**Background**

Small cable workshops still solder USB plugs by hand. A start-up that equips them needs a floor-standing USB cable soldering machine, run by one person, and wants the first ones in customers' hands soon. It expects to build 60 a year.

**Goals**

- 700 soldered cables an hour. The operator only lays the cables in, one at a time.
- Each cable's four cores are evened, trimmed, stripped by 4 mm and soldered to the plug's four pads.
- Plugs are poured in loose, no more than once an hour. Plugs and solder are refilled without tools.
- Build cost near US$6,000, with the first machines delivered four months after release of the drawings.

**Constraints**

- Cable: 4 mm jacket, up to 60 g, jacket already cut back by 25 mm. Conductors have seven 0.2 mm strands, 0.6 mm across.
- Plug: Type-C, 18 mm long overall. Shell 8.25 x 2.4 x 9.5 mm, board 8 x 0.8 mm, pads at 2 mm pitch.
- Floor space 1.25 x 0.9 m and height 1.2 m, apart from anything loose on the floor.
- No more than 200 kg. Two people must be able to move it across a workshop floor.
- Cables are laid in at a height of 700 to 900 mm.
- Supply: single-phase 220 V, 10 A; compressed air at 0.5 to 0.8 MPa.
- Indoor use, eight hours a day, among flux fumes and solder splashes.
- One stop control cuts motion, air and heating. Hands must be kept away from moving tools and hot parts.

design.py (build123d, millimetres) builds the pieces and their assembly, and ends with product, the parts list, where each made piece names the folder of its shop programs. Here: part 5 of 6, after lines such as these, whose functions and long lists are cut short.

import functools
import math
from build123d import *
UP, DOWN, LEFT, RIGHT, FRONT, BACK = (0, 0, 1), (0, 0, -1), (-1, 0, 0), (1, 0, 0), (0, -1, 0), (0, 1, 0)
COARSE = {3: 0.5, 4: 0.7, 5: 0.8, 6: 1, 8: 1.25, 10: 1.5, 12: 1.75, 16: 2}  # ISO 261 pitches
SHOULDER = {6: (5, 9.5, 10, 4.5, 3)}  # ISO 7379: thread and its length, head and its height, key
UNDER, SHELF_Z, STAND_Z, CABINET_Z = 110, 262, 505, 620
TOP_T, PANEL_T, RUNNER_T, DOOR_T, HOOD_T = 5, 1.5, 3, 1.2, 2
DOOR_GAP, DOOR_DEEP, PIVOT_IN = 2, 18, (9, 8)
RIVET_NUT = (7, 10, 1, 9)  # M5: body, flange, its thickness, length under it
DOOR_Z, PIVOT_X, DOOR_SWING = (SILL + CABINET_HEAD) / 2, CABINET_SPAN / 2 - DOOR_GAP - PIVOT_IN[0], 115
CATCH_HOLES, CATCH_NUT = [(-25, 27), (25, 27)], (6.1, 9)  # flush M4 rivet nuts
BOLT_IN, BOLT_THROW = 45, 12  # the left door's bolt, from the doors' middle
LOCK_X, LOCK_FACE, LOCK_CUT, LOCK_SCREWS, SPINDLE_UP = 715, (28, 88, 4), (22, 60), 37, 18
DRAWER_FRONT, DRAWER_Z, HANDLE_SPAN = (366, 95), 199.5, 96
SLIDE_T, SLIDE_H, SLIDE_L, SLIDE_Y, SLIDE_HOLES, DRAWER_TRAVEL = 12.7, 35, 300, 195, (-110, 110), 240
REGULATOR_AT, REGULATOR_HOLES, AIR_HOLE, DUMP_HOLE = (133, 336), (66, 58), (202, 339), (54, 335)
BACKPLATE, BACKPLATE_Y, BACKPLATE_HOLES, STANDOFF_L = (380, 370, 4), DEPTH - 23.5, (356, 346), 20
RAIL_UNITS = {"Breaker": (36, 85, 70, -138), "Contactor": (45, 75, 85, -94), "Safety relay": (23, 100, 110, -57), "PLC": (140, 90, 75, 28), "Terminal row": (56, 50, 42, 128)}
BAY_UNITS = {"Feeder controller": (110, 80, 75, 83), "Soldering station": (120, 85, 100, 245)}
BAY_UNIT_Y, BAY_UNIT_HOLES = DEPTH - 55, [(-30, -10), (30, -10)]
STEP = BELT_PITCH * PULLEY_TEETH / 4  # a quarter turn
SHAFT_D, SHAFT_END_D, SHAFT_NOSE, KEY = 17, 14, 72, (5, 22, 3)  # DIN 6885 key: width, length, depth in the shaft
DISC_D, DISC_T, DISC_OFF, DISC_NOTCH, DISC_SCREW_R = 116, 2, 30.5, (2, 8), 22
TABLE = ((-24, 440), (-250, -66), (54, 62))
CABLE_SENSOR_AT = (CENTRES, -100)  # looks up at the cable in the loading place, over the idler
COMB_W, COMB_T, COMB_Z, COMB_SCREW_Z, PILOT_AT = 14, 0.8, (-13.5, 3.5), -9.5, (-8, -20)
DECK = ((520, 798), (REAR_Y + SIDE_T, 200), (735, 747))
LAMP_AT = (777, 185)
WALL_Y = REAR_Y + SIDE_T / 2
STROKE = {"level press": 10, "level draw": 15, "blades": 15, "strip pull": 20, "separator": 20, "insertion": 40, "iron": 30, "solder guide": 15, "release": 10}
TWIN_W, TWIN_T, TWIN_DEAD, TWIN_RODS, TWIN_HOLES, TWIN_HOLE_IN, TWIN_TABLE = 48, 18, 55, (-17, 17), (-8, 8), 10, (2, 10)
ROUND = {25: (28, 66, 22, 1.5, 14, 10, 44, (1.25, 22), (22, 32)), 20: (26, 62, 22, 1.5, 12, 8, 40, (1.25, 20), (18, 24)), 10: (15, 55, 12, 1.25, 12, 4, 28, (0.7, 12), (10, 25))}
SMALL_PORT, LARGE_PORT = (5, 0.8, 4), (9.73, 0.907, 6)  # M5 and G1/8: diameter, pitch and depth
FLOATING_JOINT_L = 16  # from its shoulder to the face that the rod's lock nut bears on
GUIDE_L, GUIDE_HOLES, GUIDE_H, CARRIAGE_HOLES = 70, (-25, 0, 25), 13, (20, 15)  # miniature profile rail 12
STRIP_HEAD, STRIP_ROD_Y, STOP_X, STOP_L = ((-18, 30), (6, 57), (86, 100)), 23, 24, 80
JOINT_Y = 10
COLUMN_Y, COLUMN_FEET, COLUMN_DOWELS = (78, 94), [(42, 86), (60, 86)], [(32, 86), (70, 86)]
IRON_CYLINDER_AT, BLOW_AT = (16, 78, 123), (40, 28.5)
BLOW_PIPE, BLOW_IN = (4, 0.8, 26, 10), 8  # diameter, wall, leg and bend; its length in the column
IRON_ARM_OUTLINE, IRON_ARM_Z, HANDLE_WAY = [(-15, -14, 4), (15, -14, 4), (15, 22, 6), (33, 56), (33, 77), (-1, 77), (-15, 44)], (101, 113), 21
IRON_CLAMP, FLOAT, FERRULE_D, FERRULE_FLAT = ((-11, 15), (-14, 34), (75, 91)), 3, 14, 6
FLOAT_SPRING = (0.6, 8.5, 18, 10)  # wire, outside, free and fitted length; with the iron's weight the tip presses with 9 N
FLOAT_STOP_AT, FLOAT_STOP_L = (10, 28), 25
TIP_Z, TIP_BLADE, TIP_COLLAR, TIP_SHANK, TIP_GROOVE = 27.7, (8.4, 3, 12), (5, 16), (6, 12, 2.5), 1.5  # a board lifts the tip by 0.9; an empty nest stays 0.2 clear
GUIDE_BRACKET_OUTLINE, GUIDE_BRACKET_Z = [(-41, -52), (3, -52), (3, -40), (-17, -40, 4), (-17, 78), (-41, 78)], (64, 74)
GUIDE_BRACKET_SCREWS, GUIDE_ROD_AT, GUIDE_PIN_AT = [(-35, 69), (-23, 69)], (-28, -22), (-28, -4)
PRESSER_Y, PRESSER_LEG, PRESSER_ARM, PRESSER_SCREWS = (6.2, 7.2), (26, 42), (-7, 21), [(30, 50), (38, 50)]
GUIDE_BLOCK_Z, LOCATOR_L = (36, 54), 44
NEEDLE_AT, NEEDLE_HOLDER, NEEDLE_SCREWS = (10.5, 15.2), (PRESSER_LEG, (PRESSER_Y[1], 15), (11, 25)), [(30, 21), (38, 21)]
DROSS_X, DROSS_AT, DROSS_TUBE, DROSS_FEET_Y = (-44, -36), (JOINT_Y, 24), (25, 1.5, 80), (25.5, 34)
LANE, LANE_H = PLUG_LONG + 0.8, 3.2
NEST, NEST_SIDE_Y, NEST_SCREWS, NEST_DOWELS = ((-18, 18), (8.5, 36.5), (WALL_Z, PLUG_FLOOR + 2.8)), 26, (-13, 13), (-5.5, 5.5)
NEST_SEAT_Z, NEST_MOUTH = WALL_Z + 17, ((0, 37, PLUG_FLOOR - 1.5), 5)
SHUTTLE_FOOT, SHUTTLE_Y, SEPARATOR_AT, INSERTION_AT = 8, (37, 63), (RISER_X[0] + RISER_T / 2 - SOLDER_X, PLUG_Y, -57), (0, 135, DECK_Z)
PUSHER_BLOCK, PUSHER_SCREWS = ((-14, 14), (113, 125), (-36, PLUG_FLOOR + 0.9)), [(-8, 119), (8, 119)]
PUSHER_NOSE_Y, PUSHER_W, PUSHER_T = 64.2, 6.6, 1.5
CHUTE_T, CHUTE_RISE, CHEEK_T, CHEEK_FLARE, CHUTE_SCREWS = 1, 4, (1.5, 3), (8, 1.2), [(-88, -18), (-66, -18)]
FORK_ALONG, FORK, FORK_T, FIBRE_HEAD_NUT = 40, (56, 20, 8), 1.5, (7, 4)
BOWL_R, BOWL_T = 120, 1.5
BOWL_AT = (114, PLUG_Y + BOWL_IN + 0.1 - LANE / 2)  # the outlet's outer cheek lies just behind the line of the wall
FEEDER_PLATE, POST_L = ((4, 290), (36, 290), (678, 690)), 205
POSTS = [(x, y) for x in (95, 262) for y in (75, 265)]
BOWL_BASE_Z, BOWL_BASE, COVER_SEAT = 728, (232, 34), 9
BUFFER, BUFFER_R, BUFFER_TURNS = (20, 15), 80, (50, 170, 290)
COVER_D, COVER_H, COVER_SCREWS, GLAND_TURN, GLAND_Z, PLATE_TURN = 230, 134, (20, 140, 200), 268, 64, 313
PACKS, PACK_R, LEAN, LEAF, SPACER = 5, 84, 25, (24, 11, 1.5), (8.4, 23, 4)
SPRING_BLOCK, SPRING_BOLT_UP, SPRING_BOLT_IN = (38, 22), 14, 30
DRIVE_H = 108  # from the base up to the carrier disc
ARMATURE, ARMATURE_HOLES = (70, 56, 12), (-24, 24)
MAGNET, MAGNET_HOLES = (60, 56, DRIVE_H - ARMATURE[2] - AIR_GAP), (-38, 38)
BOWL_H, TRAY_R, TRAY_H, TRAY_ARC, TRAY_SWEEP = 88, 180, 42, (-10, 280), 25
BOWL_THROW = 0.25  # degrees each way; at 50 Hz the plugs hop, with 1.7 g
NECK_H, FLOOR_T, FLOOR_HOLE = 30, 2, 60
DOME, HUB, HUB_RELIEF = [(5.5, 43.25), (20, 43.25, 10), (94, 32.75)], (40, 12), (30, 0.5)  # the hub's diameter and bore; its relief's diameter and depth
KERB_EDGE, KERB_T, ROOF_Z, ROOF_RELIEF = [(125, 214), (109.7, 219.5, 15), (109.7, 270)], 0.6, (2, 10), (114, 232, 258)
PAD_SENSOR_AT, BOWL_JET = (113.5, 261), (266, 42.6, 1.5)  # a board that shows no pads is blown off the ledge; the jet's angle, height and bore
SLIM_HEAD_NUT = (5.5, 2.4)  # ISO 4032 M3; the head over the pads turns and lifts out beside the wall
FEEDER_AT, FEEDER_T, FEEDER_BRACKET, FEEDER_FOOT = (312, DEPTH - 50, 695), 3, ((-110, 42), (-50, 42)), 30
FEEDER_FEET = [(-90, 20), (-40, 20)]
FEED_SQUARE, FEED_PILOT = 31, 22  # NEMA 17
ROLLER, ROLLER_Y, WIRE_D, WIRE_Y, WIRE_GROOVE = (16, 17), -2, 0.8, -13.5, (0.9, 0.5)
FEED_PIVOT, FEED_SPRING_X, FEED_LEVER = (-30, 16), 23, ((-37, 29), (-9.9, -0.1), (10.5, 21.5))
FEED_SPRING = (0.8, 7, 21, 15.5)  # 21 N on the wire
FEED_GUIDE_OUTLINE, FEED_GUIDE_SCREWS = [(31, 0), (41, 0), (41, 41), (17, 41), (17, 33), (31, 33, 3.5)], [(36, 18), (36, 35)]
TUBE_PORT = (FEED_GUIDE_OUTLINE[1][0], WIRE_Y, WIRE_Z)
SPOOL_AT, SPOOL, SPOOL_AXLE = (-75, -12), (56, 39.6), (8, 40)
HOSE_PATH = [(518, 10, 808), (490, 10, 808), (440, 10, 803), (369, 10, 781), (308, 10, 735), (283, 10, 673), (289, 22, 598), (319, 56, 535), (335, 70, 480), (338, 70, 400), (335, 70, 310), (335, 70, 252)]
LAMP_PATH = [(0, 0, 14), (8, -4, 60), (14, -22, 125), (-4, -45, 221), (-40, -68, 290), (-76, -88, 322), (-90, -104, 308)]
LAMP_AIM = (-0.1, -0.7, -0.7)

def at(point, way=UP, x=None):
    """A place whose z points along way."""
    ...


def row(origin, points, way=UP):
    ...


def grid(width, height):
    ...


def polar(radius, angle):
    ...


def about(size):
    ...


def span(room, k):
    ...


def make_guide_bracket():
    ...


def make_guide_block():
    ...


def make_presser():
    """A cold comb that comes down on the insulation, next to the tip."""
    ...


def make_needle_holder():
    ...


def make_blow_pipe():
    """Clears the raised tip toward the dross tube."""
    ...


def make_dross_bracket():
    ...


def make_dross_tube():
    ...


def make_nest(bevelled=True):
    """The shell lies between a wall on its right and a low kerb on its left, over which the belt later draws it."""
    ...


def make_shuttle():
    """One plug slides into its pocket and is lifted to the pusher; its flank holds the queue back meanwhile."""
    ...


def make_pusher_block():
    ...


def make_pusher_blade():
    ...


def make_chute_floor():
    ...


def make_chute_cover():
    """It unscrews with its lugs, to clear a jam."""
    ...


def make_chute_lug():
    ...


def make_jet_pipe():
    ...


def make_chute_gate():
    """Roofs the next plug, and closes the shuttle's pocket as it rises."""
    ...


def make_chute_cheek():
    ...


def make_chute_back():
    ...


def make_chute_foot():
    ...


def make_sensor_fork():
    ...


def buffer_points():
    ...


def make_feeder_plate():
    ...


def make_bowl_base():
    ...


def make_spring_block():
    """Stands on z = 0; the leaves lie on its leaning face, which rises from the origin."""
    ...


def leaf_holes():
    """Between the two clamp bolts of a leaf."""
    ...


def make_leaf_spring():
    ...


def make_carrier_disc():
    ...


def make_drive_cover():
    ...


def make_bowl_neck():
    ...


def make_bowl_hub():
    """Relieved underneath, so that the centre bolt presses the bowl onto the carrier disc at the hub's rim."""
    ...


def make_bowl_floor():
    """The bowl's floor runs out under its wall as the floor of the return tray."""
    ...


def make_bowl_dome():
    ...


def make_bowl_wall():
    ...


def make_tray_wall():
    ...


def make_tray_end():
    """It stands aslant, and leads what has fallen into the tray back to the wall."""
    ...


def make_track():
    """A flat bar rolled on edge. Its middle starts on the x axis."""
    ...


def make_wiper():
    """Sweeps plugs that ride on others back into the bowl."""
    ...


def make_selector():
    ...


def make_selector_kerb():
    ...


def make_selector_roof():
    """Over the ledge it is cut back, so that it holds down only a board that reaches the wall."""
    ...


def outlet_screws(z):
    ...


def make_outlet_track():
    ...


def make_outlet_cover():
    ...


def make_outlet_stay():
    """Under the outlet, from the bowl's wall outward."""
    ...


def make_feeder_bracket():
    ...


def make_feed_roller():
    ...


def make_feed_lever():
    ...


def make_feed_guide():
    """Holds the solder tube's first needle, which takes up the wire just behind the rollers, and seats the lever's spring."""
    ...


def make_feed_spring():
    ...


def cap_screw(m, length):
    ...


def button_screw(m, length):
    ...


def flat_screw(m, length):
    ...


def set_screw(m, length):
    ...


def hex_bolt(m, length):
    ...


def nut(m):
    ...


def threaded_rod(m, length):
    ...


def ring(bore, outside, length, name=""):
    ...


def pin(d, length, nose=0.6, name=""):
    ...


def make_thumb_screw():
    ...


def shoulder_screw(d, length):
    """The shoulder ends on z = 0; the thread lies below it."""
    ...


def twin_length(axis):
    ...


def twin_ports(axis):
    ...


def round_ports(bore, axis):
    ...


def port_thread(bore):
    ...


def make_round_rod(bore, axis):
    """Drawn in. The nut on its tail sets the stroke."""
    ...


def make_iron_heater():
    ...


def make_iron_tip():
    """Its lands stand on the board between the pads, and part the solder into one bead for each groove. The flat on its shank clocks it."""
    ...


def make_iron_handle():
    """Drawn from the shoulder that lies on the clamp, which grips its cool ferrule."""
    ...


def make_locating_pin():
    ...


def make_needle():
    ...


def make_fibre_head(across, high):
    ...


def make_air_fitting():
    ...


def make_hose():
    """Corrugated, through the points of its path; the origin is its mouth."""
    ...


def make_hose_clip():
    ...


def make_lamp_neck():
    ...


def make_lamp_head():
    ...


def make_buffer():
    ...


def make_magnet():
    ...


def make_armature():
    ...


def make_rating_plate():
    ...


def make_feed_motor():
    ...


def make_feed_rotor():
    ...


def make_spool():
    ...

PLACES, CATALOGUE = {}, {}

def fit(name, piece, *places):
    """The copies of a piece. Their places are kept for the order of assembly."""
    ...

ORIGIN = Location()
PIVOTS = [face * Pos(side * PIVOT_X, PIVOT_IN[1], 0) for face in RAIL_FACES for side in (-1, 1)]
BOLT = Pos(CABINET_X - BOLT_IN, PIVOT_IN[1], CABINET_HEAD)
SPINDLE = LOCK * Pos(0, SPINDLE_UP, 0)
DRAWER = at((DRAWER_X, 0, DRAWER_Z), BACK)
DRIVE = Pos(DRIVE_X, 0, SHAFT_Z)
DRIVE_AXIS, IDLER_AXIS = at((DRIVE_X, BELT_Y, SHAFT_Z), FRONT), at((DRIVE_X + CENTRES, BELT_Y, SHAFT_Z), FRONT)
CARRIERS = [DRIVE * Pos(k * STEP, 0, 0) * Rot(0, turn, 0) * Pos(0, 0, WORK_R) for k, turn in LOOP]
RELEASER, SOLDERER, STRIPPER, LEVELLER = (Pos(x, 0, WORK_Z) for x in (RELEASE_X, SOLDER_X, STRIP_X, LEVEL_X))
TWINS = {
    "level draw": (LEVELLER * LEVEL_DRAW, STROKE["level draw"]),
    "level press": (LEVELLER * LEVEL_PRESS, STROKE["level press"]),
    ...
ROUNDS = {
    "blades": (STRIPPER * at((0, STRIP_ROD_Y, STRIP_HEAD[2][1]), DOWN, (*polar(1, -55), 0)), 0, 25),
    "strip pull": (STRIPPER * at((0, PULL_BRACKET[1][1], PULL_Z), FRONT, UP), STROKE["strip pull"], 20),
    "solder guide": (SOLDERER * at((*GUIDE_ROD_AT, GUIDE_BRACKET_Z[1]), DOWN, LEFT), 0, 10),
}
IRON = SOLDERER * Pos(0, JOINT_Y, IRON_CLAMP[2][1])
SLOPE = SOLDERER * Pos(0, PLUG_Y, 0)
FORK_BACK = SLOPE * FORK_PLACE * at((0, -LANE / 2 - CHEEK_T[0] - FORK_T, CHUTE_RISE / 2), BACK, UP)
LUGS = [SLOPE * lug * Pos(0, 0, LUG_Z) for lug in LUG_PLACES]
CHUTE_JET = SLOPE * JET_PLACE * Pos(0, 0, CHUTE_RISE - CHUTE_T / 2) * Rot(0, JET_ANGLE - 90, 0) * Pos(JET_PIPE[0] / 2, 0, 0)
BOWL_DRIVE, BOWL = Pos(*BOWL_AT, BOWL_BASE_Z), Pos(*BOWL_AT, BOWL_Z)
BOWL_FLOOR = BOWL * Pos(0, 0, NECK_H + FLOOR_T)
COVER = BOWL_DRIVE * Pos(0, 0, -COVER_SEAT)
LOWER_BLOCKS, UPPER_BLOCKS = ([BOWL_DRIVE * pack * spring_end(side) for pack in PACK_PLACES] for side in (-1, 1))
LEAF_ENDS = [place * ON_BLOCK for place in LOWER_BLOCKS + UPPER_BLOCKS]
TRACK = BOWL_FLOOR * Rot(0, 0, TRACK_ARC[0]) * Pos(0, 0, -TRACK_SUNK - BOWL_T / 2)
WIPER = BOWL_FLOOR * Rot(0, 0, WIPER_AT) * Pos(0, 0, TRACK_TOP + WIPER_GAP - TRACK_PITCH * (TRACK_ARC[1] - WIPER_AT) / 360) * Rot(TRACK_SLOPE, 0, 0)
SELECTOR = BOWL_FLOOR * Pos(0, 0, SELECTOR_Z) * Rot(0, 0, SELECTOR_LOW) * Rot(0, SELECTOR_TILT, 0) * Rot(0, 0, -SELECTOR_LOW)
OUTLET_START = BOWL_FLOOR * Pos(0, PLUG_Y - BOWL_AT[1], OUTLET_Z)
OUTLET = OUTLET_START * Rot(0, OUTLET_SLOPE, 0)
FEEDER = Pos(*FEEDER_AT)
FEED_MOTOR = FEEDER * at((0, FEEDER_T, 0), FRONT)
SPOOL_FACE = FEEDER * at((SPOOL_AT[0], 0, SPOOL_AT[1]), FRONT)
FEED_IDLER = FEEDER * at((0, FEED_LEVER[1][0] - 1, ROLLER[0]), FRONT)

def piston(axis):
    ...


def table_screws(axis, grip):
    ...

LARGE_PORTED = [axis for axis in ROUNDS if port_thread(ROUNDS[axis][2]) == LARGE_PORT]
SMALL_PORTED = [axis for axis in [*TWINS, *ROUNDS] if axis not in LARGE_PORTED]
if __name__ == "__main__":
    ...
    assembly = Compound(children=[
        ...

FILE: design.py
        *fit("Float nut", nut(4), SOLDERER * Pos(*FLOAT_STOP_AT, IRON_ARM_Z[1])),  # Float nut
        *fit("Iron heater", make_iron_heater(), IRON),  # Iron heater
        *fit("Iron handle", make_iron_handle(), IRON),  # Iron handle
        *fit("Iron set screw", set_screw(4, 10), IRON * at((FERRULE_FLAT + 10, 0, -span(IRON_CLAMP, 2) / 2), RIGHT)),  # Iron set screw
        *fit("Iron tip", make_iron_tip(), SOLDERER * Pos(0, JOINT_Y, TIP_Z)),  # Iron tip
        *fit("Tip set screw", set_screw(3, 4), SOLDERER * at((0, JOINT_Y - TIP_SHANK[2] - 4, TIP_Z + TIP_BLADE[2] + TIP_COLLAR[1] + 5), FRONT)),  # Tip set screw
        *fit("Guide bracket", make_guide_bracket(), SOLDERER),  # Guide bracket
        *fit("Bracket screw", cap_screw(5, 20), *row(SOLDERER, [(x, COLUMN_Y[1] - 6, z) for x, z in GUIDE_BRACKET_SCREWS], BACK)),  # Bracket screw
        *fit("Guide bush", ring(6.04, 10.03, 10), SOLDERER * Pos(*GUIDE_PIN_AT, GUIDE_BRACKET_Z[0])),  # Guide bush
        *fit("Guide block", make_guide_block(), SOLDERER),  # Guide block
        *fit("Guide pin", pin(6.01, 60, name="ISO2338 6x60"), SOLDERER * Pos(*GUIDE_PIN_AT, GUIDE_BLOCK_Z[0])),  # Guide pin
        *fit("Locating pin", make_locating_pin(), SOLDERER * Pos(*PILOT_AT, GUIDE_BLOCK_Z[1])),  # Locating pin
        *fit("Rod nut", nut(4), SOLDERER * Pos(*GUIDE_ROD_AT, GUIDE_BLOCK_Z[1])),  # Rod nut
        *fit("Presser", make_presser(), SOLDERER),  # Presser
        *fit("Presser screw", button_screw(3, 8), *row(SOLDERER, [(x, PRESSER_Y[1], z) for x, z in PRESSER_SCREWS], BACK)),  # Presser screw
        *fit("Needle holder", make_needle_holder(), SOLDERER),  # Needle holder
        *fit("Needle screw", button_screw(3, 8), *row(SOLDERER, [(x, PRESSER_Y[0], z) for x, z in NEEDLE_SCREWS], FRONT)),  # Needle screw
        *fit("Solder needle", make_needle(), *[port * Pos(0, 0, -5) for port in (SOLDERER * at((PRESSER_LEG[1], *NEEDLE_AT), RIGHT), FEEDER * at(TUBE_PORT, RIGHT))]),  # Solder needle
        *fit("Blow pipe", make_blow_pipe(), SOLDERER * Pos(BLOW_AT[0], COLUMN_Y[0] + BLOW_IN, BLOW_AT[1])),  # Blow pipe
        *fit("Blow fitting", make_air_fitting(), SOLDERER * at((BLOW_AT[0], COLUMN_Y[1], BLOW_AT[1]), BACK)),  # Blow fitting
        *fit("Dross bracket", make_dross_bracket(), SOLDERER),  # Dross bracket
        *fit("Dross tube", make_dross_tube(), SOLDERER * at((DROSS_X[1], *DROSS_AT), LEFT)),  # Dross tube
        *fit("Tube set screw", set_screw(4, 8), SOLDERER * Pos(sum(DROSS_X) / 2, DROSS_AT[0], DROSS_AT[1] + DROSS_TUBE[0] / 2 + 8)),  # Tube set screw
        *fit("Hose", make_hose(), Pos(*HOSE_PATH[0])),  # Hose
        *fit("Hose clip", make_hose_clip(), Pos(*HOSE_PATH[0]) * at((-9, 0, 0), RIGHT)),  # Hose clip
        *fit("Nest", make_nest(), SOLDERER),  # Nest
        *fit("Nest screw", cap_screw(4, 25), *row(SOLDERER, [(x, WALL_Y, NEST_SEAT_Z) for x in NEST_SCREWS])),  # Nest screw
        *fit("Shuttle", make_shuttle(), SOLDERER),  # Shuttle
        *fit("Shuttle screw", cap_screw(4, 14), *table_screws("separator", SHUTTLE_FOOT)),  # Shuttle screw
        *fit("Pusher block", make_pusher_block(), SOLDERER),  # Pusher block
        *fit("Pusher block screw", cap_screw(4, 12), *table_screws("insertion", 6)),  # Pusher block screw
        *fit("Pusher blade", make_pusher_blade(), SOLDERER),  # Pusher blade
        *fit("Pusher screw", button_screw(3, 8), *row(SOLDERER, [(x, y, PUSHER_BLOCK[2][1] + PUSHER_T) for x, y in PUSHER_SCREWS])),  # Pusher screw
        *fit("Chute floor", make_chute_floor(), SLOPE),  # Chute floor
        *fit("Chute cover", make_chute_cover(), SLOPE),  # Chute cover
        *fit("Chute lug", make_chute_lug(), *LUGS),  # Chute lug
        *fit("Lug screw", button_screw(3, 8), *[lug * at((0, side * (LANE / 2 + t), 0), (0, side, 0)) for side, t in zip((-1, 1), CHEEK_T) for lug in LUGS]),  # Lug screw
        *fit("Jet pipe", make_jet_pipe(), CHUTE_JET, BOWL_FLOOR * Rot(0, 0, BOWL_JET[0]) * at((BOWL_R, 0, BOWL_JET[1]), RIGHT)),  # Jet pipe
        *fit("Chute cheek", make_chute_cheek(), SLOPE * at((0, -LANE / 2, 0), FRONT)),  # Chute cheek
        *fit("Chute back", make_chute_back(), SLOPE * at((0, LANE / 2 + CHEEK_T[1], 0), FRONT)),  # Chute back
        *fit("Chute gate", make_chute_gate(), SLOPE),  # Chute gate
        *fit("Chute foot", make_chute_foot(), SOLDERER),  # Chute foot
        *fit("Chute screw", cap_screw(5, 12), *row(SLOPE, [(x, LANE / 2, z) for x, z in CHUTE_SCREWS], FRONT)),  # Chute screw
        *fit("Sensor fork", make_sensor_fork(), FORK_BACK),  # Sensor fork
        *fit("Fibre head", make_fibre_head(*FIBRE_HEAD_NUT), *[FORK_BACK * at((side * FORK[0] / 2, 0, FORK_T + CHEEK_T[0] + LANE / 2), (side, 0, 0)) for side in (-1, 1)], DRIVE * at((*CABLE_SENSOR_AT, TABLE[2][0]), DOWN)),  # Fibre head
        *fit("Slim fibre head", make_fibre_head(*SLIM_HEAD_NUT), SELECTOR * Pos(*polar(*PAD_SENSOR_AT), ROOF_Z[1])),  # Slim fibre head
        *fit("Lamp neck", make_lamp_neck(), Pos(*LAMP_AT, DECK[2][1])),  # Lamp neck
        *fit("Lamp head", make_lamp_head(), Pos(*LAMP_AT, DECK[2][1]) * at(LAMP_PATH[-1], LAMP_AIM, tuple(Vector(LAMP_AIM).cross(Vector(UP))))),  # Lamp head
        *fit("Feeder post", threaded_rod(12, POST_L), *row(ORIGIN, [(x, y, FEEDER_PLATE[2][1]) for x, y in POSTS])),  # Feeder post
        *fit("Post nut", nut(12), *[at((x, y, z), way) for z, way in ((FEEDER_PLATE[2][0], DOWN), (STAND_Z, UP), (STAND_Z - TOP_T, DOWN)) for x, y in POSTS]),  # Post nut
        *fit("Feeder plate", make_feeder_plate(), Pos(*BOWL_AT, FEEDER_PLATE[2][0])),  # Feeder plate
        *fit("Buffer", make_buffer(), *row(Pos(*BOWL_AT), [(x, y, FEEDER_PLATE[2][1]) for x, y in buffer_points()])),  # Buffer
        *fit("Buffer screw", cap_screw(6, 18), *row(Pos(*BOWL_AT), [(x, y, FEEDER_PLATE[2][0]) for x, y in buffer_points()], DOWN)),  # Buffer screw
        *fit("Bowl base", make_bowl_base(), BOWL_DRIVE),  # Bowl base
        *fit("Magnet", make_magnet(), BOWL_DRIVE),  # Magnet
        *fit("Magnet screw", cap_screw(6, 16), *row(BOWL_DRIVE, [(x, 0, 6) for x in MAGNET_HOLES])),  # Magnet screw
        *fit("Spring block", make_spring_block(), *LOWER_BLOCKS, *UPPER_BLOCKS),  # Spring block
        *fit("Block bolt", cap_screw(8, 35), *[place * Pos(0, -SPRING_BOLT_IN, SPRING_BLOCK[1]) for place in LOWER_BLOCKS + UPPER_BLOCKS]),  # Block bolt
        *fit("Leaf spring", make_leaf_spring(), *[end * Pos(0, 0, k * (LEAF[2] + SPACER[2])) for end in LEAF_ENDS[:PACKS] for k in (0, 1)]),  # Leaf spring
        *fit("Leaf spacer", ring(*SPACER), *[end * Pos(0, 0, LEAF[2] + k * (LEAF[2] + SPACER[2])) for end in LEAF_ENDS for k in (0, 1)]),  # Leaf spacer
        *fit("Leaf bolt", hex_bolt(8, 20), *[end * Pos(0, 0, 2 * (LEAF[2] + SPACER[2])) for end in LEAF_ENDS]),  # Leaf bolt
        *fit("Carrier disc", make_carrier_disc(), BOWL_DRIVE * Pos(0, 0, DRIVE_H)),  # Carrier disc
        *fit("Armature", make_armature(), BOWL_DRIVE * Pos(0, 0, DRIVE_H)),  # Armature
        *fit("Armature screw", cap_screw(6, 20), *row(BOWL, [(x, 0, -8) for x in ARMATURE_HOLES])),  # Armature screw
        *fit("Drive cover", make_drive_cover(), COVER),  # Drive cover
        *fit("Cover screw", button_screw(4, 8), *[COVER * Rot(0, 0, turn) * at((COVER_D / 2, 0, COVER_SEAT / 2), RIGHT) for turn in COVER_SCREWS]),  # Cover screw
        *fit("Rating plate", make_rating_plate(), COVER * Rot(0, 0, PLATE_TURN) * Pos(0, 0, 84)),  # Rating plate
        *fit("Bowl neck", make_bowl_neck(), BOWL),  # Bowl neck
        *fit("Bowl hub", make_bowl_hub(), BOWL * Pos(0, 0, BOWL_T)),  # Bowl hub
        *fit("Bowl floor", make_bowl_floor(), BOWL * Pos(0, 0, NECK_H)),  # Bowl floor
        *fit("Bowl dome", make_bowl_dome(), BOWL),  # Bowl dome
        *fit("Bowl wall", make_bowl_wall(), BOWL_FLOOR),  # Bowl wall
        *fit("Tray wall", make_tray_wall(), BOWL_FLOOR),  # Tray wall
        *fit("Tray end", make_tray_end(), *[BOWL_FLOOR * Rot(0, 0, turn) for turn in (TRAY_ARC[0] + TRAY_SWEEP + 0.5, TRAY_ARC[1])]),  # Tray end
        *fit("Track", make_track(), TRACK),  # Track
        *fit("Wiper", make_wiper(), WIPER),  # Wiper
        *fit("Selector", make_selector(), SELECTOR),  # Selector
        *fit("Selector kerb", make_selector_kerb(), SELECTOR),  # Selector kerb
        *fit("Selector roof", make_selector_roof(), SELECTOR),  # Selector roof
        *fit("Outlet track", make_outlet_track(), OUTLET),  # Outlet track
        *fit("Outlet cover", make_outlet_cover(), OUTLET),  # Outlet cover
        *fit("Outlet screw", button_screw(3, 6), *row(OUTLET, outlet_screws(LANE_H + BOWL_T))),  # Outlet screw
        *fit("Outlet stay", make_outlet_stay(), OUTLET_START),  # Outlet stay
        *fit("Bowl bolt", cap_screw(10, 60), BOWL * Pos(0, 0, DOME[0][1] + BOWL_T / 2)),  # Bowl bolt
        *fit("Feeder bracket", make_feeder_bracket(), FEEDER),  # Feeder bracket
        *fit("Feeder screw", button_screw(4, 10), *row(FEEDER, [(x, y, FEEDER_BRACKET[1][0] + FEEDER_T) for x, y in FEEDER_FEET])),  # Feeder screw
        *fit("Feeder nut", nut(4), *row(FEEDER, [(x, y, FEEDER_BRACKET[1][0] - HOOD_T) for x, y in FEEDER_FEET], DOWN)),  # Feeder nut
        *fit("Feed motor", make_feed_motor(), FEED_MOTOR),  # Feed motor
        *fit("Feed rotor", make_feed_rotor(), FEED_MOTOR),  # Feed rotor
        *fit("Feed motor screw", flat_screw(3, 6), *row(FEEDER, [(x, 0, z) for x, z in grid(FEED_SQUARE, FEED_SQUARE)], FRONT)),  # Feed motor screw
        *fit("Feed roller", make_feed_roller(), FEEDER * at((0, ROLLER_Y, 0), FRONT)),  # Feed roller
        *fit("Roller set screw", set_screw(4, 5), FEEDER * at((0, ROLLER_Y - 4.5, -7), DOWN)),  # Roller set screw
        *fit("Feed lever", make_feed_lever(), FEEDER),  # Feed lever
        *fit("Lever pivot", shoulder_screw(6, 10), FEEDER * at((FEED_PIVOT[0], 0, FEED_PIVOT[1]), FRONT)),  # Lever pivot
        *fit("Pivot nut", nut(5), FEEDER * at((FEED_PIVOT[0], FEEDER_T, FEED_PIVOT[1]), BACK)),  # Pivot nut
        *fit("Idler washer", ring(5.1, 8, 1), FEED_IDLER * Pos(0, 0, -1)),  # Idler washer
        *fit("Feed idler inner", ring(5, 8.5, 5, "BEARING 625"), FEED_IDLER),  # Feed idler inner
        *fit("Feed idler outer", ring(9, 16, 5, "BEARING 625"), FEED_IDLER),  # Feed idler outer
        *fit("Idler screw", cap_screw(5, 14), FEED_IDLER * Pos(0, 0, 5)),  # Idler screw
        *fit("Feed guide", make_feed_guide(), FEEDER),  # Feed guide
        *fit("Feed guide screw", cap_screw(4, 10), *row(FEEDER, [(x, FEEDER_T, z) for x, z in FEED_GUIDE_SCREWS], BACK)),  # Feed guide screw
        *fit("Feed spring", make_feed_spring(), FEEDER * Pos(FEED_SPRING_X, sum(FEED_LEVER[1]) / 2, FEED_LEVER[2][1] - 2)),  # Feed spring
        *fit("Solder spool", make_spool(), SPOOL_FACE * Pos(0, 0, 0.1)),  # Solder spool
        *fit("Spool axle", ring(4, *SPOOL_AXLE), SPOOL_FACE),  # Spool axle
        *fit("Spool screw", cap_screw(4, 12), SPOOL_FACE * at((0, 0, -FEEDER_T), DOWN)),  # Spool screw
        *fit("Thumb screw", make_thumb_screw(), SPOOL_FACE * Pos(0, 0, SPOOL_AXLE[1])),  # Thumb screw
    ])

    # ------------------------------------------------------------ Pieces
    def copies(*names):
        """Every copy of a piece, or with (name, numbers) some of them."""
        found = []
        for name in names:
            name, numbers = (name, range(1, len(PLACES[name]) + 1)) if isinstance(name, str) else name
            found += [f"{name}-{k}" for k in numbers]
        return found

    def xyz(vector):
        return [round(v, 3) + 0.0 for v in tuple(vector)]

    def axis_of(place, way=UP):
        return xyz((place * Pos(way)).position - place.position)

    def threads(points, way, m, length, male=False, pitch=None):
        return [{"male": male, "d": m, "pitch": pitch or COARSE[m], "from": xyz(point), "to": xyz(Vector(point) + Vector(way) * length)} for point in points]

    WHITE, BLUE = "#f1efec paint", "#14308c paint"
    FRAME = ["Stand post", "Cabinet post", "Stand rail", "Door rail", "Back rail", "Cross rail", "Foot plate", "Runner plate", "Stand top", "Cabinet top"]
    PANELS = ["Shelf", "Partition", "Stand back", "Stand side", "Cabinet side", "Cabinet back", "Cabinet floor", "Bay hood", "Bay front", "Bay back"]
    BOWL_PIECES = ["Bowl neck", "Bowl hub", "Bowl floor", "Bowl dome", "Bowl wall", "Tray wall", "Tray end", "Track", "Wiper", "Selector", "Selector kerb", "Selector roof", "Outlet stay"]

    MADE = [
        ("mild steel S235", WHITE, FRAME + ["Feeder plate"]),
        ("steel DC01", WHITE, PANELS + ["Left door", "Right door", "Drawer front", "Drawer tray", "Drawer back", "Console hood", "Console side", "Bay bezel"]),
        ("steel DC01", "#efe6c8 paint", ["Drive cover"]),
        ("steel DC01", "zinc steel", ["Lock cam", "Feeder bracket"]),
        ("mild steel S235", "blackened steel", ["Front plate", "Rear plate", "Base plate", "Spring block", "Carrier disc"]),
        ("mild steel S235", "zinc steel", ["Backplate", "Clamp bar"]),
        ("steel C45", "blackened steel", ["Carrier", "Carrier rail"]),
        ("steel C45", "steel", ["Drive shaft", "Idler axle", "Idler sleeve", "Feed roller"]),
        ("tool steel O1", "steel", ["Trim blade", "Strip blade"]),
        ("alloy steel 42CrMo4", "chrome", ["Anvil", "Nest", "Shuttle"]),
        ("spring steel", "steel", ["Core comb", "Pusher blade", "Leaf spring", "Float spring", "Feed spring"]),
        ("stainless steel 304", "stainless steel", [
            "Scrap cup", "Index disc", "Finger plate", "Blade spacer", "Blade shim", "Hold-down rail", "Entry rail", "Presser", "Blow pipe", "Dross tube",
            "Chute floor", "Chute cover", "Chute lug", "Chute cheek", "Chute back", "Chute gate", "Jet pipe", "Sensor fork", "Outlet track", "Outlet cover"]),
        ("stainless steel 304", BLUE, BOWL_PIECES),
        ("aluminium 6061-T6", "aluminium", [
            "Riser", "Deck", "Cross block", "Axle block", "Jack block", "Table arm", "Level plate", "Level arm", "Lifter", "Saddle", "Strip column", "Strip head",
            "Blade holder", "Pull bracket", "Gallows", "Tie bar", "Hanger", "Iron column", "Iron arm", "Iron clamp", "Guide bracket", "Guide block", "Needle holder",
            "Dross bracket", "Pusher block", "Chute foot", "Feed lever", "Feed guide"]),
        ("aluminium 6061-T6", "#1c1c1e paint", ["Motor housing"]),
        ("cast iron", "#1c1c22 paint", ["Bowl base"]),
        ("phenolic laminate", "#8f2f1c plastic", ["Table"]),
        ("acetal (POM)", "white plastic", ["Cable clip"]),
    ]
    CASTOR, FOOT, SLIDE, LOCK_UNIT = "swivel castor 75 mm, polyurethane tread, 100 kg, with brake", "levelling foot M16 x 100, pad 78", "ball bearing drawer slide 35 x 300", "flush swing-handle cabinet lock 88 x 28"
    BIG_MOTOR, SMALL_MOTOR = "stepper motor NEMA 34 x 80, 1.8 deg, 4.5 Nm, 4.2 A", "stepper motor NEMA 17 x 40, 1.8 deg, 0.42 Nm, 1.5 A"
    GUIDE, IRON_UNIT, LAMP, SWITCH = "miniature profile rail 12 x 70 with carriage", "soldering iron 24 V 150 W with thermocouple", "gooseneck LED work lamp 24 V 3 W", "rotary isolator switch 230 V 20 A with earth terminal"
    SCREEN, VIBRATOR = "touch screen 4.3 inch, 24 V 5 W, with its clamps", "vibrator solenoid actuator 230 V 200 W, potted magnet with armature"
    DOOR_BOLT = "weld-on barrel bolt 6 x 80 with a spring detent at each end"
    FOOT_PEDAL = "start pedal, momentary contact for 24 V, with 3 m lead"
    BLACK, GREY = "black plastic", "light grey plastic"
    # name: what is bought, finish, material, grams
    UNITS = {
        "Castor plate": (CASTOR, "zinc steel", "steel", 150), "Castor fork": (CASTOR, "zinc steel", "steel", 190), "Castor brake": (CASTOR, "#2a2a2c paint", "steel", 28),
        "Castor wheel": (CASTOR, "dark grey plastic", "PP", 55), "Castor tread": (CASTOR, "#b3202a plastic", "polyurethane", 55),
        "Foot stud": (FOOT, "zinc steel", "steel", 220), "Foot pad": (FOOT, BLACK, "PA6", 90),
        "Rivet nut": ("blind rivet nut M5, flat head", "zinc steel", "steel", 2),
        "Door pivot": ("shoulder screw 6 x 3, M5", "steel", "steel", 4), "Door washer": ("nylon washer 6.2 x 12 x 1", "white plastic", "PA6", 0.1),
        "Catch nut": ("blind rivet nut M4, flush head", "zinc steel", "steel", 1),
        "Bolt guide": (DOOR_BOLT, WHITE, "steel", 45), "Door bolt": (DOOR_BOLT, "stainless steel", "stainless steel", 20),
        "Door catch": ("magnetic catch 60 mm, 40 N", GREY, "ABS", 22),
        "Lock body": (LOCK_UNIT, "#2a2a2c paint", "zinc", 130), "Lock handle": (LOCK_UNIT, "#2a2a2c paint", "zinc", 45), "Lock button": (LOCK_UNIT, "chrome", "zinc", 6),
        "Handle": ("bow handle 96 mm, M4", "chrome", "zinc", 55),
        "Slide channel": (SLIDE, "zinc steel", "steel", 170), "Slide runner": (SLIDE, "zinc steel", "steel", 130),
        "Standoff": ("hexagon standoff M5 x 20", "zinc steel", "steel", 10),
        "Logic supply": ("enclosed power supply 230 V to 24 V 6.5 A", "aluminium", "aluminium", 480),
        "Motor supply": ("enclosed power supply 230 V to 48 V 3.3 A", "aluminium", "aluminium", 480),
        "Transfer driver": ("stepper driver 48 V, 7.2 A peak", BLACK, "aluminium", 620), "Feed driver": ("stepper driver 48 V, 4.2 A peak", BLACK, "aluminium", 280),
        "Top-hat rail": ("top-hat rail 35 x 7.5 x 350", "zinc steel", "steel", 115),
        "Breaker": ("residual-current circuit breaker with overcurrent trip, 2 poles, 230 V 10 A 30 mA", GREY, "PA6", 220),
        "Contactor": ("contactor 3 x 9 A, coil 24 V", "dark grey plastic", "PA6", 340), "Safety relay": ("two-channel safety relay 24 V", "yellow plastic", "PA6", 200),
        "PLC": ("PLC 24 V, 32 inputs, 24 transistor outputs, 2 pulse axes", GREY, "ABS", 600), "Terminal row": ("row of 10 rail terminal blocks with earth and a 6.3 A fuse for the 24 V rail", GREY, "PA6", 110),
        "Valve manifold": ("manifold of 12 solenoid valves 5/2, 24 V 2.5 W, IP65, with silencers and a check valve for the iron", "aluminium", "aluminium", 1800),
        "Regulator": ("air filter-regulator 0.5 to 0.8 MPa with gauge, pressure switch and dump valve 24 V", GREY, "aluminium", 520),
        "Isolator body": (SWITCH, BLACK, "PA6", 110), "Isolator knob": (SWITCH, "dark grey plastic", "PA6", 30),
        "Cable gland": ("cable gland M12 x 1.5", "white plastic", "PA6", 4), "Gland nut": ("gland lock nut M12 x 1.5", "white plastic", "PA6", 1),
        "Earth stud": ("weld stud M4 x 8", "steel", "steel", 1),
        "Earth washer": ("serrated lock washer M4", "zinc steel", "steel", 0.1), "Earth lug": ("ring terminal M4, 1.5 mm2", "tin", "copper", 1),
        "Mains plug": ("moulded three-pin mains plug 250 V 10 A", BLACK, "PVC", 45),
        "Pedal base": (FOOT_PEDAL, BLACK, "ABS", 99), "Pedal": (FOOT_PEDAL, BLACK, "ABS", 30),
        "Grommet": ("rubber grommet for a 16 mm hole", "black rubber", "rubber", 1.5),
        "Large grommet": ("rubber grommet for a 50 mm hole", "black rubber", "rubber", 5), "Cable seal": ("multi-hole sealing grommet for a 50 mm hole", "black rubber", "rubber", 12),
        "Entry plate": ("cable entry plate 146 x 58 with 27 membranes, IP65", GREY, "PA6", 55),
        "Feeder controller": ("vibratory feeder controller 230 V 5 A, 40 to 120 Hz, with 24 V run input", BLACK, "aluminium", 800),
        "Soldering station": ("soldering station 230 V 150 W, 300 to 420 C, with thermostat and thermal fuse", BLACK, "ABS", 2200),
        "Touch screen": (SCREEN, BLACK, "ABS", 300), "Screen clamp": (SCREEN, "zinc steel", "steel", 6),
        "Stop button": ("emergency stop button 22 mm, latching, 2 NC", "#c81e1e plastic", "PA6", 60), "Reset button": ("push button 22 mm, 1 NO", "green plastic", "PA6", 40),
        "Button ring": ("ring nut M22 x 1", BLACK, "PA6", 3),
        "Slot sensor": ("slotted photo sensor 24 V", BLACK, "PC", 6),
        "Parallel key": ("parallel key DIN 6885 A 5 x 5 x 22", "steel", "steel", 4),
        "Drive pulley": ("timing pulley AT5, 56 teeth, bore 17 with keyway, relieved for belt clamps", "aluminium", "aluminium", 480),
        "Idler pulley": ("idler timing pulley AT5, 56 teeth, bored 32, relieved for belt clamps", "aluminium", "aluminium", 450),
        "Belt": ("timing belt 25 AT5 x 1120, polyurethane with steel cord, thick back ground to 3.15", "black rubber", "rubber", 120),
        "Coupling": ("clamp coupling 34 x 44, bores 14 and 14 with keyway, 12 Nm", "aluminium", "aluminium", 85),
        "Transfer motor": (BIG_MOTOR, "#1c1c1e paint", "steel", 1550), "Transfer rotor": (BIG_MOTOR, "steel", "steel", 750), "Motor end cap": (BIG_MOTOR, "#dcdce0 paint", "aluminium", 20),
        "Flow control": ("flow control elbow M5 for 4 mm tube", "nickel", "brass", 8), "Large flow control": ("flow control elbow G1/8 for 4 mm tube", "nickel", "brass", 16),
        "Reed switch": ("clip-in reed switch 24 V for a 4 mm slot", BLACK, "PA6", 0.6),
        "Guide rail": (GUIDE, "steel", "steel", 45), "Guide carriage": (GUIDE, "steel", "steel", 34),
        "Pull joint": ("floating joint M8", "steel", "steel", 25), "Blade joint": ("floating joint M10 x 1.25", "steel", "steel", 28),
        "Float pin": ("shoulder screw 6 x 30, M5", "steel", "steel", 10), "Lever pivot": ("shoulder screw 6 x 10, M5", "steel", "steel", 5),
        "Spool axle": ("round spacer 8 x 40, M4", "zinc steel", "steel", 12), "Thumb screw": ("knurled thumb screw M4 x 10, low, head 16 x 3.5", "stainless steel", "stainless steel", 6.1),
        "Iron heater": (IRON_UNIT, "stainless steel", "stainless steel", 12), "Iron handle": (IRON_UNIT, BLACK, "PPS", 48),
        "Iron tip": ("four-groove soldering tip for 2 mm pitch, shank 6 with flat: copper, 0.25 of iron, grooves tinned, lands and flanks chromed", "chrome", "copper", 11),
        "Float bush": ("sintered bronze bush 6 x 10 x 16", "bronze", "bronze", 5.3),
        "Guide bush": ("sintered bronze bush 6 x 10 x 10", "bronze", "bronze", 4), "Locating pin": ("ground dowel pin 4 x 44 with head and taper nose", "steel", "steel", 4),
        "Solder needle": ("solder feed needle M4, bore 1", "stainless steel", "stainless steel", 2),
        "Blow fitting": ("push-in fitting M5 for 4 mm tube", "nickel", "brass", 5),
        "Hose": ("corrugated hose 34 x 25, 800 long", "black rubber", "rubber", 190), "Hose clip": ("worm-drive hose clip 25 to 40", "stainless steel", "stainless steel", 14),
        "Fibre head": ("fibre-optic sensor head M3 with its amplifier, 24 V", "nickel", "brass", 2),
        "Slim fibre head": ("fibre-optic sensor head M3, nut 5.5, with its amplifier, 24 V", "nickel", "brass", 1.3),
        "Lamp neck": (LAMP, BLACK, "steel", 90), "Lamp head": (LAMP, BLACK, "aluminium", 60),
        "Buffer": ("rubber buffer 20 x 15, M6 stud and thread", "black rubber", "rubber", 14),
        "Magnet": (VIBRATOR, "dark grey paint", "steel", 2100), "Armature": (VIBRATOR, "steel", "steel", 360),
        "Leaf spacer": ("clamping washer DIN 6340 M8", "blackened steel", "steel", 11),
        "Rating plate": ("self-adhesive rating plate 68 x 50", "white plastic", "aluminium", 5),
        "Feed motor": (SMALL_MOTOR, "aluminium", "steel", 200), "Feed rotor": (SMALL_MOTOR, "steel", "steel", 80),
        "Idler washer": ("shim ring 5 x 8 x 1", "steel", "steel", 0.2),
        "Solder spool": ("spool of flux-cored solder wire 0.8 mm, 250 g", "steel", "tin", 270),
    }
    THREADS = {
        "Foot stud": threads([(0, 0, 135)], DOWN, 16, 99, male=True),
        "Rivet nut": threads([(0, 0, RIVET_NUT[2])], DOWN, 5, sum(RIVET_NUT[2:])),
        **{name: threads([(0, 0, 0)], DOWN, *SHOULDER[d][:2], male=True) for name, d in (("Door pivot", 6), ("Float pin", 6), ("Lever pivot", 6))},
        "Spool axle": threads([(0, 0, 0)], UP, 4, SPOOL_AXLE[1]),
        "Thumb screw": threads([(0, 0, 0)], DOWN, 4, 10, male=True),
        "Catch nut": threads([(0, 0, 0)], UP, 4, CATCH_NUT[1]),
        "Earth stud": threads([(0, 0, 8)], DOWN, 4, 7.2, male=True),
        "Lock body": threads([(0, side * LOCK_SCREWS, 0) for side in (-1, 1)], UP, 4, LOCK_FACE[2] - 0.5),
        "Lock handle": threads([(0, 0, -DOOR_DEEP - 0.5 - HOOD_T)], UP, 5, 10),
        "Handle": threads([(side * HANDLE_SPAN / 2, 0, 0) for side in (-1, 1)], UP, 4, 9),
        "Slide channel": threads([(0, y, 0) for y in SLIDE_HOLES], RIGHT, 4, 3.5),
        "Slide runner": threads([(SLIDE_T, y, 0) for y in SLIDE_HOLES], LEFT, 4, 8),
        "Standoff": threads([(0, 0, 0)], UP, 5, STANDOFF_L),
        "Regulator": threads([(x, y, 0) for x, y in grid(*REGULATOR_HOLES)], UP, 4, 5),
        "Isolator body": threads([(side * 18, 0, 0) for side in (-1, 1)], DOWN, 4, 9),
        "Cable gland": threads([(0, 0, 0)], DOWN, 12, 8, male=True, pitch=1.5),
        "Gland nut": threads([(0, 0, 0)], UP, 12, 4, pitch=1.5),
        "Button ring": threads([(0, 0, 0)], UP, 22, 6, pitch=1),
        "Drive pulley": threads([(20, 0, 20)], LEFT, 5, 20 - SHAFT_D / 2),
        "Idler pulley": threads([(*polar(DISC_SCREW_R, 120 * k), DISC_OFF) for k in range(3)], DOWN, 4, 9),
        **{name: threads([(0, 0, 0)], DOWN, d, deep - 0.6, male=True, pitch=pitch) for name, (d, pitch, deep) in (("Flow control", SMALL_PORT), ("Large flow control", LARGE_PORT))},
        "Guide carriage": threads([(x, y, GUIDE_H) for y, x in grid(*CARRIAGE_HOLES)], DOWN, 3, 3.5),
        **{name: threads([(0, 0, 0)], DOWN, m, 9, male=True, pitch=1.25) + threads([(0, 0, FLOATING_JOINT_L)], DOWN, m, m + 3, pitch=1.25) for name, m in (("Pull joint", 8), ("Blade joint", 10))},
        "Iron heater": threads([(0, -6.5, TIP_Z + TIP_BLADE[2] + TIP_COLLAR[1] + 5 - IRON_CLAMP[2][1])], BACK, 3, 3.5),
        "Solder needle": threads([(0, 0, 5)], DOWN, 4, 16, male=True),
        "Blow fitting": threads([(0, 0, 0)], DOWN, 5, 4, male=True),
        **{name: threads([(0, 0, 0)], DOWN, 3, 7.5, male=True) for name in ("Fibre head", "Slim fibre head")},
        "Lamp neck": threads([(0, 0, 0)], DOWN, 8, 10, male=True),
        "Buffer": threads([(0, 0, BUFFER[1])], UP, 6, 10, male=True) + threads([(0, 0, 0)], UP, 6, 7),
        "Armature": threads([(x, 0, 0) for x in ARMATURE_HOLES], DOWN, 6, ARMATURE[2]),
        "Strip head": threads([(STOP_X, STRIP_ROD_Y, STRIP_HEAD[2][0])], UP, 5, span(STRIP_HEAD, 2)),
        "Iron arm": threads([(*FLOAT_STOP_AT, IRON_ARM_Z[0])], UP, 4, IRON_ARM_Z[1] - IRON_ARM_Z[0]),
        "Feed motor": threads([(x, y, 0) for x, y in grid(FEED_SQUARE, FEED_SQUARE)], DOWN, 3, 4.5),
    }
    for name in BAY_UNITS:
        THREADS[name] = threads([(x, y, 0) for x, y in BAY_UNIT_HOLES], UP, 5, 8)
    for name in ("Stop button", "Reset button"):
        THREADS[name] = threads([(0, 0, 0)], DOWN, 22, 12, male=True, pitch=1)
    for axis in TWINS:
        case, table, unit = f"{axis.capitalize()} cylinder", f"{axis.capitalize()} table", f"twin-rod air cylinder 12 x {STROKE[axis]}" + " with stroke nut" * (axis == "iron")
        UNITS[case], UNITS[table] = (unit, "aluminium", "aluminium", 2 * twin_length(axis)), (unit, "steel", "steel", 50)
        THREADS[case] = threads(twin_ports(axis), LEFT, 5, 3.6)
        THREADS[table] = threads([(x, -TWIN_T / 2, TWIN_TABLE[1]) for x in TWIN_HOLES], DOWN, 4, 8)
    for axis, (_, _, bore) in ROUNDS.items():
        case, rod, unit = f"{axis.capitalize()} cylinder", f"{axis.capitalize()} rod", f"round air cylinder {bore} x {STROKE[axis]} with two reed switches and stroke nut"
        (_, _, nose, pitch, nose_l, m, reach, (rod_pitch, thread), _), (port, port_pitch, deep) = ROUND[bore], port_thread(bore)
        UNITS[case], UNITS[rod] = (unit, "stainless steel", "aluminium", 5 * bore), (unit, "chrome", "steel", round(7.85e-3 * make_round_rod(bore, axis).volume))
        UNITS[f"{axis.capitalize()} switch"] = (unit, "dark grey plastic", "PA6", 2)
        THREADS[case] = threads(round_ports(bore, axis), LEFT, port, deep, pitch=port_pitch) + threads([(0, 0, 0)], UP, nose, nose_l, male=True, pitch=pitch)
        THREADS[rod] = threads([(0, 0, reach)], DOWN, m, thread, male=True, pitch=rod_pitch)

    pieces = {name: {"folder": name.lower().replace(" ", "_").replace("-", "_"), "material": material, "finish": finish} for material, finish, names in MADE for name in names}
    pieces |= {name: {"bought": number} for name, number in CATALOGUE.items()}
    pieces |= {name: dict(zip(("bought", "finish", "material", "grams"), unit)) for name, unit in UNITS.items()}
    for name, listed in THREADS.items():
        pieces[name]["threads"] = listed

    # ------------------------------------------------------------ Bodies and joints
    def carrier_sets(numbers):
        pairs = [2 * k - side for k in numbers for side in (1, 0)]
        return copies(*[(name, numbers) for name in ("Carrier", "Clamp bar", "Core comb", "Comb screw", "Cable clip", "Clip screw")], ("Belt screw", pairs))

    def trimmings(axis):
        """The flow controls and switches of a cylinder."""
        control, axes = ("Large flow control", LARGE_PORTED) if axis in LARGE_PORTED else ("Flow control", SMALL_PORTED)
        pair = (2 * axes.index(axis) + 1, 2 * axes.index(axis) + 2)
        return [(control, pair), ("Reed switch", pair) if axis in TWINS else f"{axis.capitalize()} switch"]

    def blade_stack(k):
        pair = (2 * k - 1, 2 * k)
        return [("Blade dowel", pair), ("Trim blade", [k]), ("Blade spacer", pair), ("Strip blade", [k]), ("Blade screw", pair)]

    def earthing(*numbers):
        return [(name, numbers) for name in ("Earth washer", "Earth lug", "Earth nut")]

    bodies = {
        "frame": copies(*FRAME),
        "left door": copies("Left door", "Bolt guide", ("Earth stud", [1]), *earthing(1)),
        "door bolt": copies("Door bolt"),
        "right door": copies("Right door", "Lock body", "Lock button", "Lock screw", ("Earth stud", [2]), *earthing(2)),
        "latch": copies("Lock handle", "Lock cam", "Cam screw"),
        "drawer": copies("Drawer front", "Drawer tray", "Drawer back", "Handle", "Handle screw", "Slide runner", "Runner screw"),
        "drive pulley": copies("Drive shaft", "Parallel key", "Drive pulley", "Pulley set screw", "Coupling", "Transfer rotor", ("Bearing inner", (1, 2))) + carrier_sets((7, 8)),
        "idler pulley": copies("Idler pulley", "Index disc", "Disc screw", ("Bearing outer", (3, 4))) + carrier_sets((15, 16)),
        "upper run": carrier_sets(range(1, 7)),
        "lower run": carrier_sets(range(9, 15)),
        "leveller slide": copies("Level draw table", "Level plate", "Level plate screw", "Level press cylinder", ("Cylinder screw", (3, 4)), *trimmings("level press")),
        "leveller": copies("Level press table", "Level arm", "Level arm screw", "Finger plate", "Finger screw"),
        "stripper": copies(
            "Strip pull rod", "Saddle", "Saddle screw", "Strip column", "Strip column screw", "Strip head", "Head screw", "Stop screw", "Stop nut", "Blades cylinder", *trimmings("blades"),
            "Pull joint", "Pull lock nut", ("Dowel", (9, 10)), ("Guide rail", [2]), ("Guide screw", (4, 5, 6)), ("Guide carriage", [1]), *blade_stack(1)),
        "upper blades": copies("Blades rod", "Blade holder", "Holder screw", "Blade joint", "Blade lock nut", "Blade shim", ("Guide carriage", [2]), *blade_stack(2)),
        "shuttle": copies("Separator table", "Shuttle", "Shuttle screw"),
        "pusher": copies("Insertion table", "Pusher block", "Pusher block screw", "Pusher blade", "Pusher screw"),
        "iron slide": copies("Iron table", "Iron arm", "Iron arm screw", "Float pin", "Float spring", "Float stop", "Float nut"),
        "iron": copies("Iron clamp", "Float bush", "Iron heater", "Iron handle", "Iron set screw", "Iron tip", "Tip set screw"),
        "solder guide": copies("Solder guide rod", "Guide block", "Guide pin", "Locating pin", "Rod nut", "Presser", "Presser screw", "Needle holder", "Needle screw", ("Solder needle", [1])),
        "lifter": copies("Release table", "Lifter", "Lifter screw"),
        "bowl": copies(
            *BOWL_PIECES, "Outlet track", "Outlet cover", "Outlet screw", ("Jet pipe", [2]), "Slim fibre head",
            "Bowl bolt", "Carrier disc", "Armature", "Armature screw", ("Leaf spacer", range(11, 21)), *[(name, range(6, 11)) for name in ("Spring block", "Block bolt", "Leaf bolt")]),
        "feed roller": copies("Feed rotor", "Feed roller", "Roller set screw"),
        "feed lever": copies("Feed lever", "Idler washer", "Feed idler inner", "Idler screw"),
        "feed idler": copies("Feed idler outer"),
        "spool": copies("Solder spool"),
    }

    def joint(name, kind, on, moves, place, way, ends=None, **more):
        return {"name": name, "type": kind, "on": on, "moves": moves, "at": xyz(place.position), "axis": list(way), **({"range": list(ends)} if ends else {}), **more}

    def stroke(axis, on, moves, way, **more):
        return joint(axis, "slide", on, moves, piston(axis), way, (0, STROKE[axis]), **more)

    joints = [
        # The transfer turns without end. After a quarter turn each carrier stands in the place of the one ahead, so these four ranges are one step
        joint("transfer", "hinge", "frame", "drive pulley", DRIVE_AXIS, FRONT, (0, 90)),
        joint("idler", "hinge", "frame", "idler pulley", IDLER_AXIS, FRONT, (0, 90)),
        joint("upper run", "slide", "frame", "upper run", CARRIERS[2], LEFT, (0, STEP)),
        joint("lower run", "slide", "frame", "lower run", CARRIERS[10], RIGHT, (0, STEP)),
        stroke("level draw", "frame", "leveller slide", BACK),
        stroke("level press", "leveller slide", "leveller", DOWN),
        stroke("strip pull", "frame", "stripper", BACK),
        stroke("blades", "stripper", "upper blades", DOWN),
        stroke("separator", "frame", "shuttle", UP),
        stroke("insertion", "frame", "pusher", FRONT, after={"separator": STROKE["separator"]}),
        stroke("iron", "frame", "iron slide", DOWN),
        joint("iron float", "slide", "iron slide", "iron", IRON, UP, (0, FLOAT)),
        stroke("solder guide", "frame", "solder guide", DOWN),
        stroke("release", "frame", "lifter", UP),
        joint("solder feed", "hinge", "frame", "feed roller", FEED_MOTOR, BACK),
        joint("feed lever", "hinge", "frame", "feed lever", PLACES["Lever pivot"][0], FRONT, (0, 3)),
        joint("feed idler", "hinge", "feed lever", "feed idler", FEED_IDLER, BACK),
        joint("spool", "hinge", "frame", "spool", SPOOL_FACE, BACK),
        # The bowl has no bearing: it twists on its ten leaves, tuned to about 50 Hz, and they also lift it by 0.17
        joint("bowl", "hinge", "frame", "bowl", BOWL, UP, about(2 * BOWL_THROW)),
        joint("left door", "hinge", "frame", "left door", PIVOTS[0], DOWN, (0, DOOR_SWING)),
        # Shot into the top rail, this bolt holds the left door, and the lock's cam holds the right door behind the left one.
        joint("door bolt", "slide", "left door", "door bolt", BOLT * Pos(0, 0, -40), UP, (0, BOLT_THROW), holds_by=["Door bolt-1", "Bolt guide-1"]),
        joint("right door", "hinge", "frame", "right door", PIVOTS[1], UP, (0, DOOR_SWING), after={"latch": 90}),
        joint("latch", "hinge", "right door", "latch", SPINDLE, FRONT, (0, 90), holds_by=["Lock handle-1", "Lock body-1"]),
        joint("drawer", "slide", "frame", "drawer", DRAWER, FRONT, (0, DRAWER_TRAVEL)),
    ]
    couples = [
        {"follows": "idler", "drive": "transfer", "between": ["Idler pulley-1", "Drive pulley-1"], "belt": "Belt-1"},
        # The belt carries the two straight runs; each is coupled to the pulley as a rack would be
        {"follows": "upper run", "drive": "transfer", "ratio": STEP / 90, "between": ["Drive pulley-1", "Clamp bar-6"], "belt": "Belt-1"},
        {"follows": "lower run", "drive": "transfer", "ratio": STEP / 90, "between": ["Drive pulley-1", "Clamp bar-9"], "belt": "Belt-1"},
        # The solder wire lies between these two and stands 0.3 out of its groove; they are drawn touching
        {"follows": "feed idler", "drive": "solder feed", "between": ["Feed idler outer-1", "Feed roller-1"], "friction": True},
    ]
    springs = [{"copy": f"Float spring-{k + 1}", "from": ["iron", xyz(place.position)], "to": ["iron slide", xyz((place * Pos(0, 0, FLOAT_SPRING[3])).position)]} for k, place in enumerate(PLACES["Float spring"])]
    springs += [{"copy": "Feed spring-1", "from": ["feed lever", xyz(place.position)], "to": ["frame", xyz((place * Pos(0, 0, FEED_SPRING[3])).position)]} for place in PLACES["Feed spring"]]
    springs += [{"copy": f"Leaf spring-{k + 1}", "from": ["frame", xyz(place.position)], "to": ["bowl", xyz((place * Pos(0, leaf_holes(), 0)).position)]} for k, place in enumerate(PLACES["Leaf spring"])]

    def air_drive(axis, newtons, speed):
        """Its force at 0.5 MPa, and at 0.8."""
        name = axis.capitalize()
        return {"joint": axis, "by": [f"{name} cylinder-1", f"{name} table-1" if axis in TWINS else f"{name} rod-1"], "rated": newtons, "peak": round(1.6 * newtons), "speed": speed}

    drives = [
        {"joint": "transfer", "by": ["Transfer motor-1", "Transfer rotor-1"], "rated": 2.2, "peak": 4.5, "speed": 450},
        air_drive("level draw", 85, 100), air_drive("level press", 85, 100), air_drive("strip pull", 132, 100), air_drive("blades", 206, 150),
        air_drive("separator", 113, 150), air_drive("insertion", 113, 200), air_drive("iron", 85, 150), air_drive("solder guide", 33, 100), air_drive("release", 113, 100),
        {"joint": "solder feed", "by": ["Feed motor-1", "Feed rotor-1"], "rated": 0.3, "peak": 0.42, "speed": 220},
        {"joint": "bowl", "by": ["Magnet-1", "Armature-1"], "rated": 8, "peak": 12, "speed": 80},
    ]

    def joined(kind, piece, *others):
        return [[copy, piece, kind] for copy in copies(*others)]

    # Screws on the belt, the slides and the bowl's drive, and the round cylinders' noses, go in with medium thread-locker; it isn't listed as a join
    joins = [
        *joined("weld", "Stand post-1", ("Stand rail", (1, 2)), ("Cross rail", (1, 2)), ("Foot plate", [1]), ("Runner plate", [1]), "Shelf", "Stand side", "Stand top"),
        *joined("weld", "Stand post-2", ("Stand rail", (3, 4)), ("Cross rail", (1, 2)), ("Foot plate", [3]), ("Runner plate", [1]), "Stand back", "Stand side", "Stand top"),
        *joined("weld", "Cabinet post-1", ("Stand rail", (1, 2)), ("Cross rail", (3, 4)), "Door rail", ("Runner plate", [2]), "Shelf", "Partition", "Stand top", "Cabinet top"),
        *joined("weld", "Cabinet post-2", ("Stand rail", (3, 4)), ("Cross rail", (3, 4)), "Back rail", ("Runner plate", [2]), "Stand back", "Partition", "Cabinet back", "Stand top", "Cabinet top"),
        *joined("weld", "Cabinet post-3", ("Cross rail", (5, 6)), "Door rail", ("Foot plate", [2]), "Cabinet side", "Cabinet top"),
        *joined("weld", "Cabinet post-4", ("Cross rail", (5, 6)), "Back rail", ("Foot plate", [4]), "Cabinet side", "Cabinet back", "Cabinet top"),
        *joined("weld", "Cabinet floor-1", ("Door rail", [1]), ("Back rail", [1]), ("Cross rail", (3, 5))),
        *[join for k, rail in enumerate(("Stand rail-1", "Door rail-1", "Stand rail-3", "Back rail-1")) for join in joined("weld", rail, ("Foot plate", [k + 1]))],
        *joined("weld", "Cabinet floor-1", ("Earth stud", (3, 4, 5))),
        *joined("weld", "Left door-1", "Bolt guide", ("Earth stud", [1])), *joined("weld", "Right door-1", ("Earth stud", [2])),
        *joined("weld", "Bay hood-1", "Stand top", "Bay front", "Bay back"),
        *joined("weld", "Drawer tray-1", "Drawer front", "Drawer back"),
        *joined("weld", "Console hood-1", "Console side"),
        *joined("weld", "Chute cheek-1", "Chute floor", "Chute gate", "Sensor fork"),
        *joined("weld", "Chute back-1", "Chute floor", "Chute gate"),
        *joined("weld", "Chute cover-1", "Chute lug", ("Jet pipe", [1])),
        *joined("weld", "Bowl neck-1", "Bowl hub", "Bowl floor"),
        *joined("weld", "Bowl floor-1", "Bowl dome", "Bowl wall", "Tray wall", "Tray end"),
        *joined("weld", "Bowl wall-1", "Track", "Wiper", "Selector", "Selector roof", "Outlet stay", ("Jet pipe", [2])),
        *joined("weld", "Selector-1", "Selector kerb"),
        *joined("weld", "Outlet track-1", "Outlet stay", "Bowl wall", "Selector"),  # TIG: on its stay; its head to the edge of the wall's window and, from below, to the selector
        *joined("crimp", "Door rail-1", ("Rivet nut", (1, 2)), ("Catch nut", (1, 2))), *joined("crimp", "Door rail-2", ("Rivet nut", (3, 4)), ("Catch nut", (3, 4))),
        *joined("snap", "Top-hat rail-1", *RAIL_UNITS),
        *[join for axis in TWINS for join in joined("snap", f"{axis.capitalize()} cylinder-1", trimmings(axis)[1])],
        *joined("clamp", "Coupling-1", "Drive shaft", "Transfer rotor"),
        *joined("press", "Drive shaft-1", ("Bearing inner", (1, 2))),
        *joined("press", "Idler pulley-1", ("Bearing outer", (3, 4))),
        *joined("press", "Guide bracket-1", "Guide bush"),
        *joined("press", "Iron clamp-1", "Float bush"),
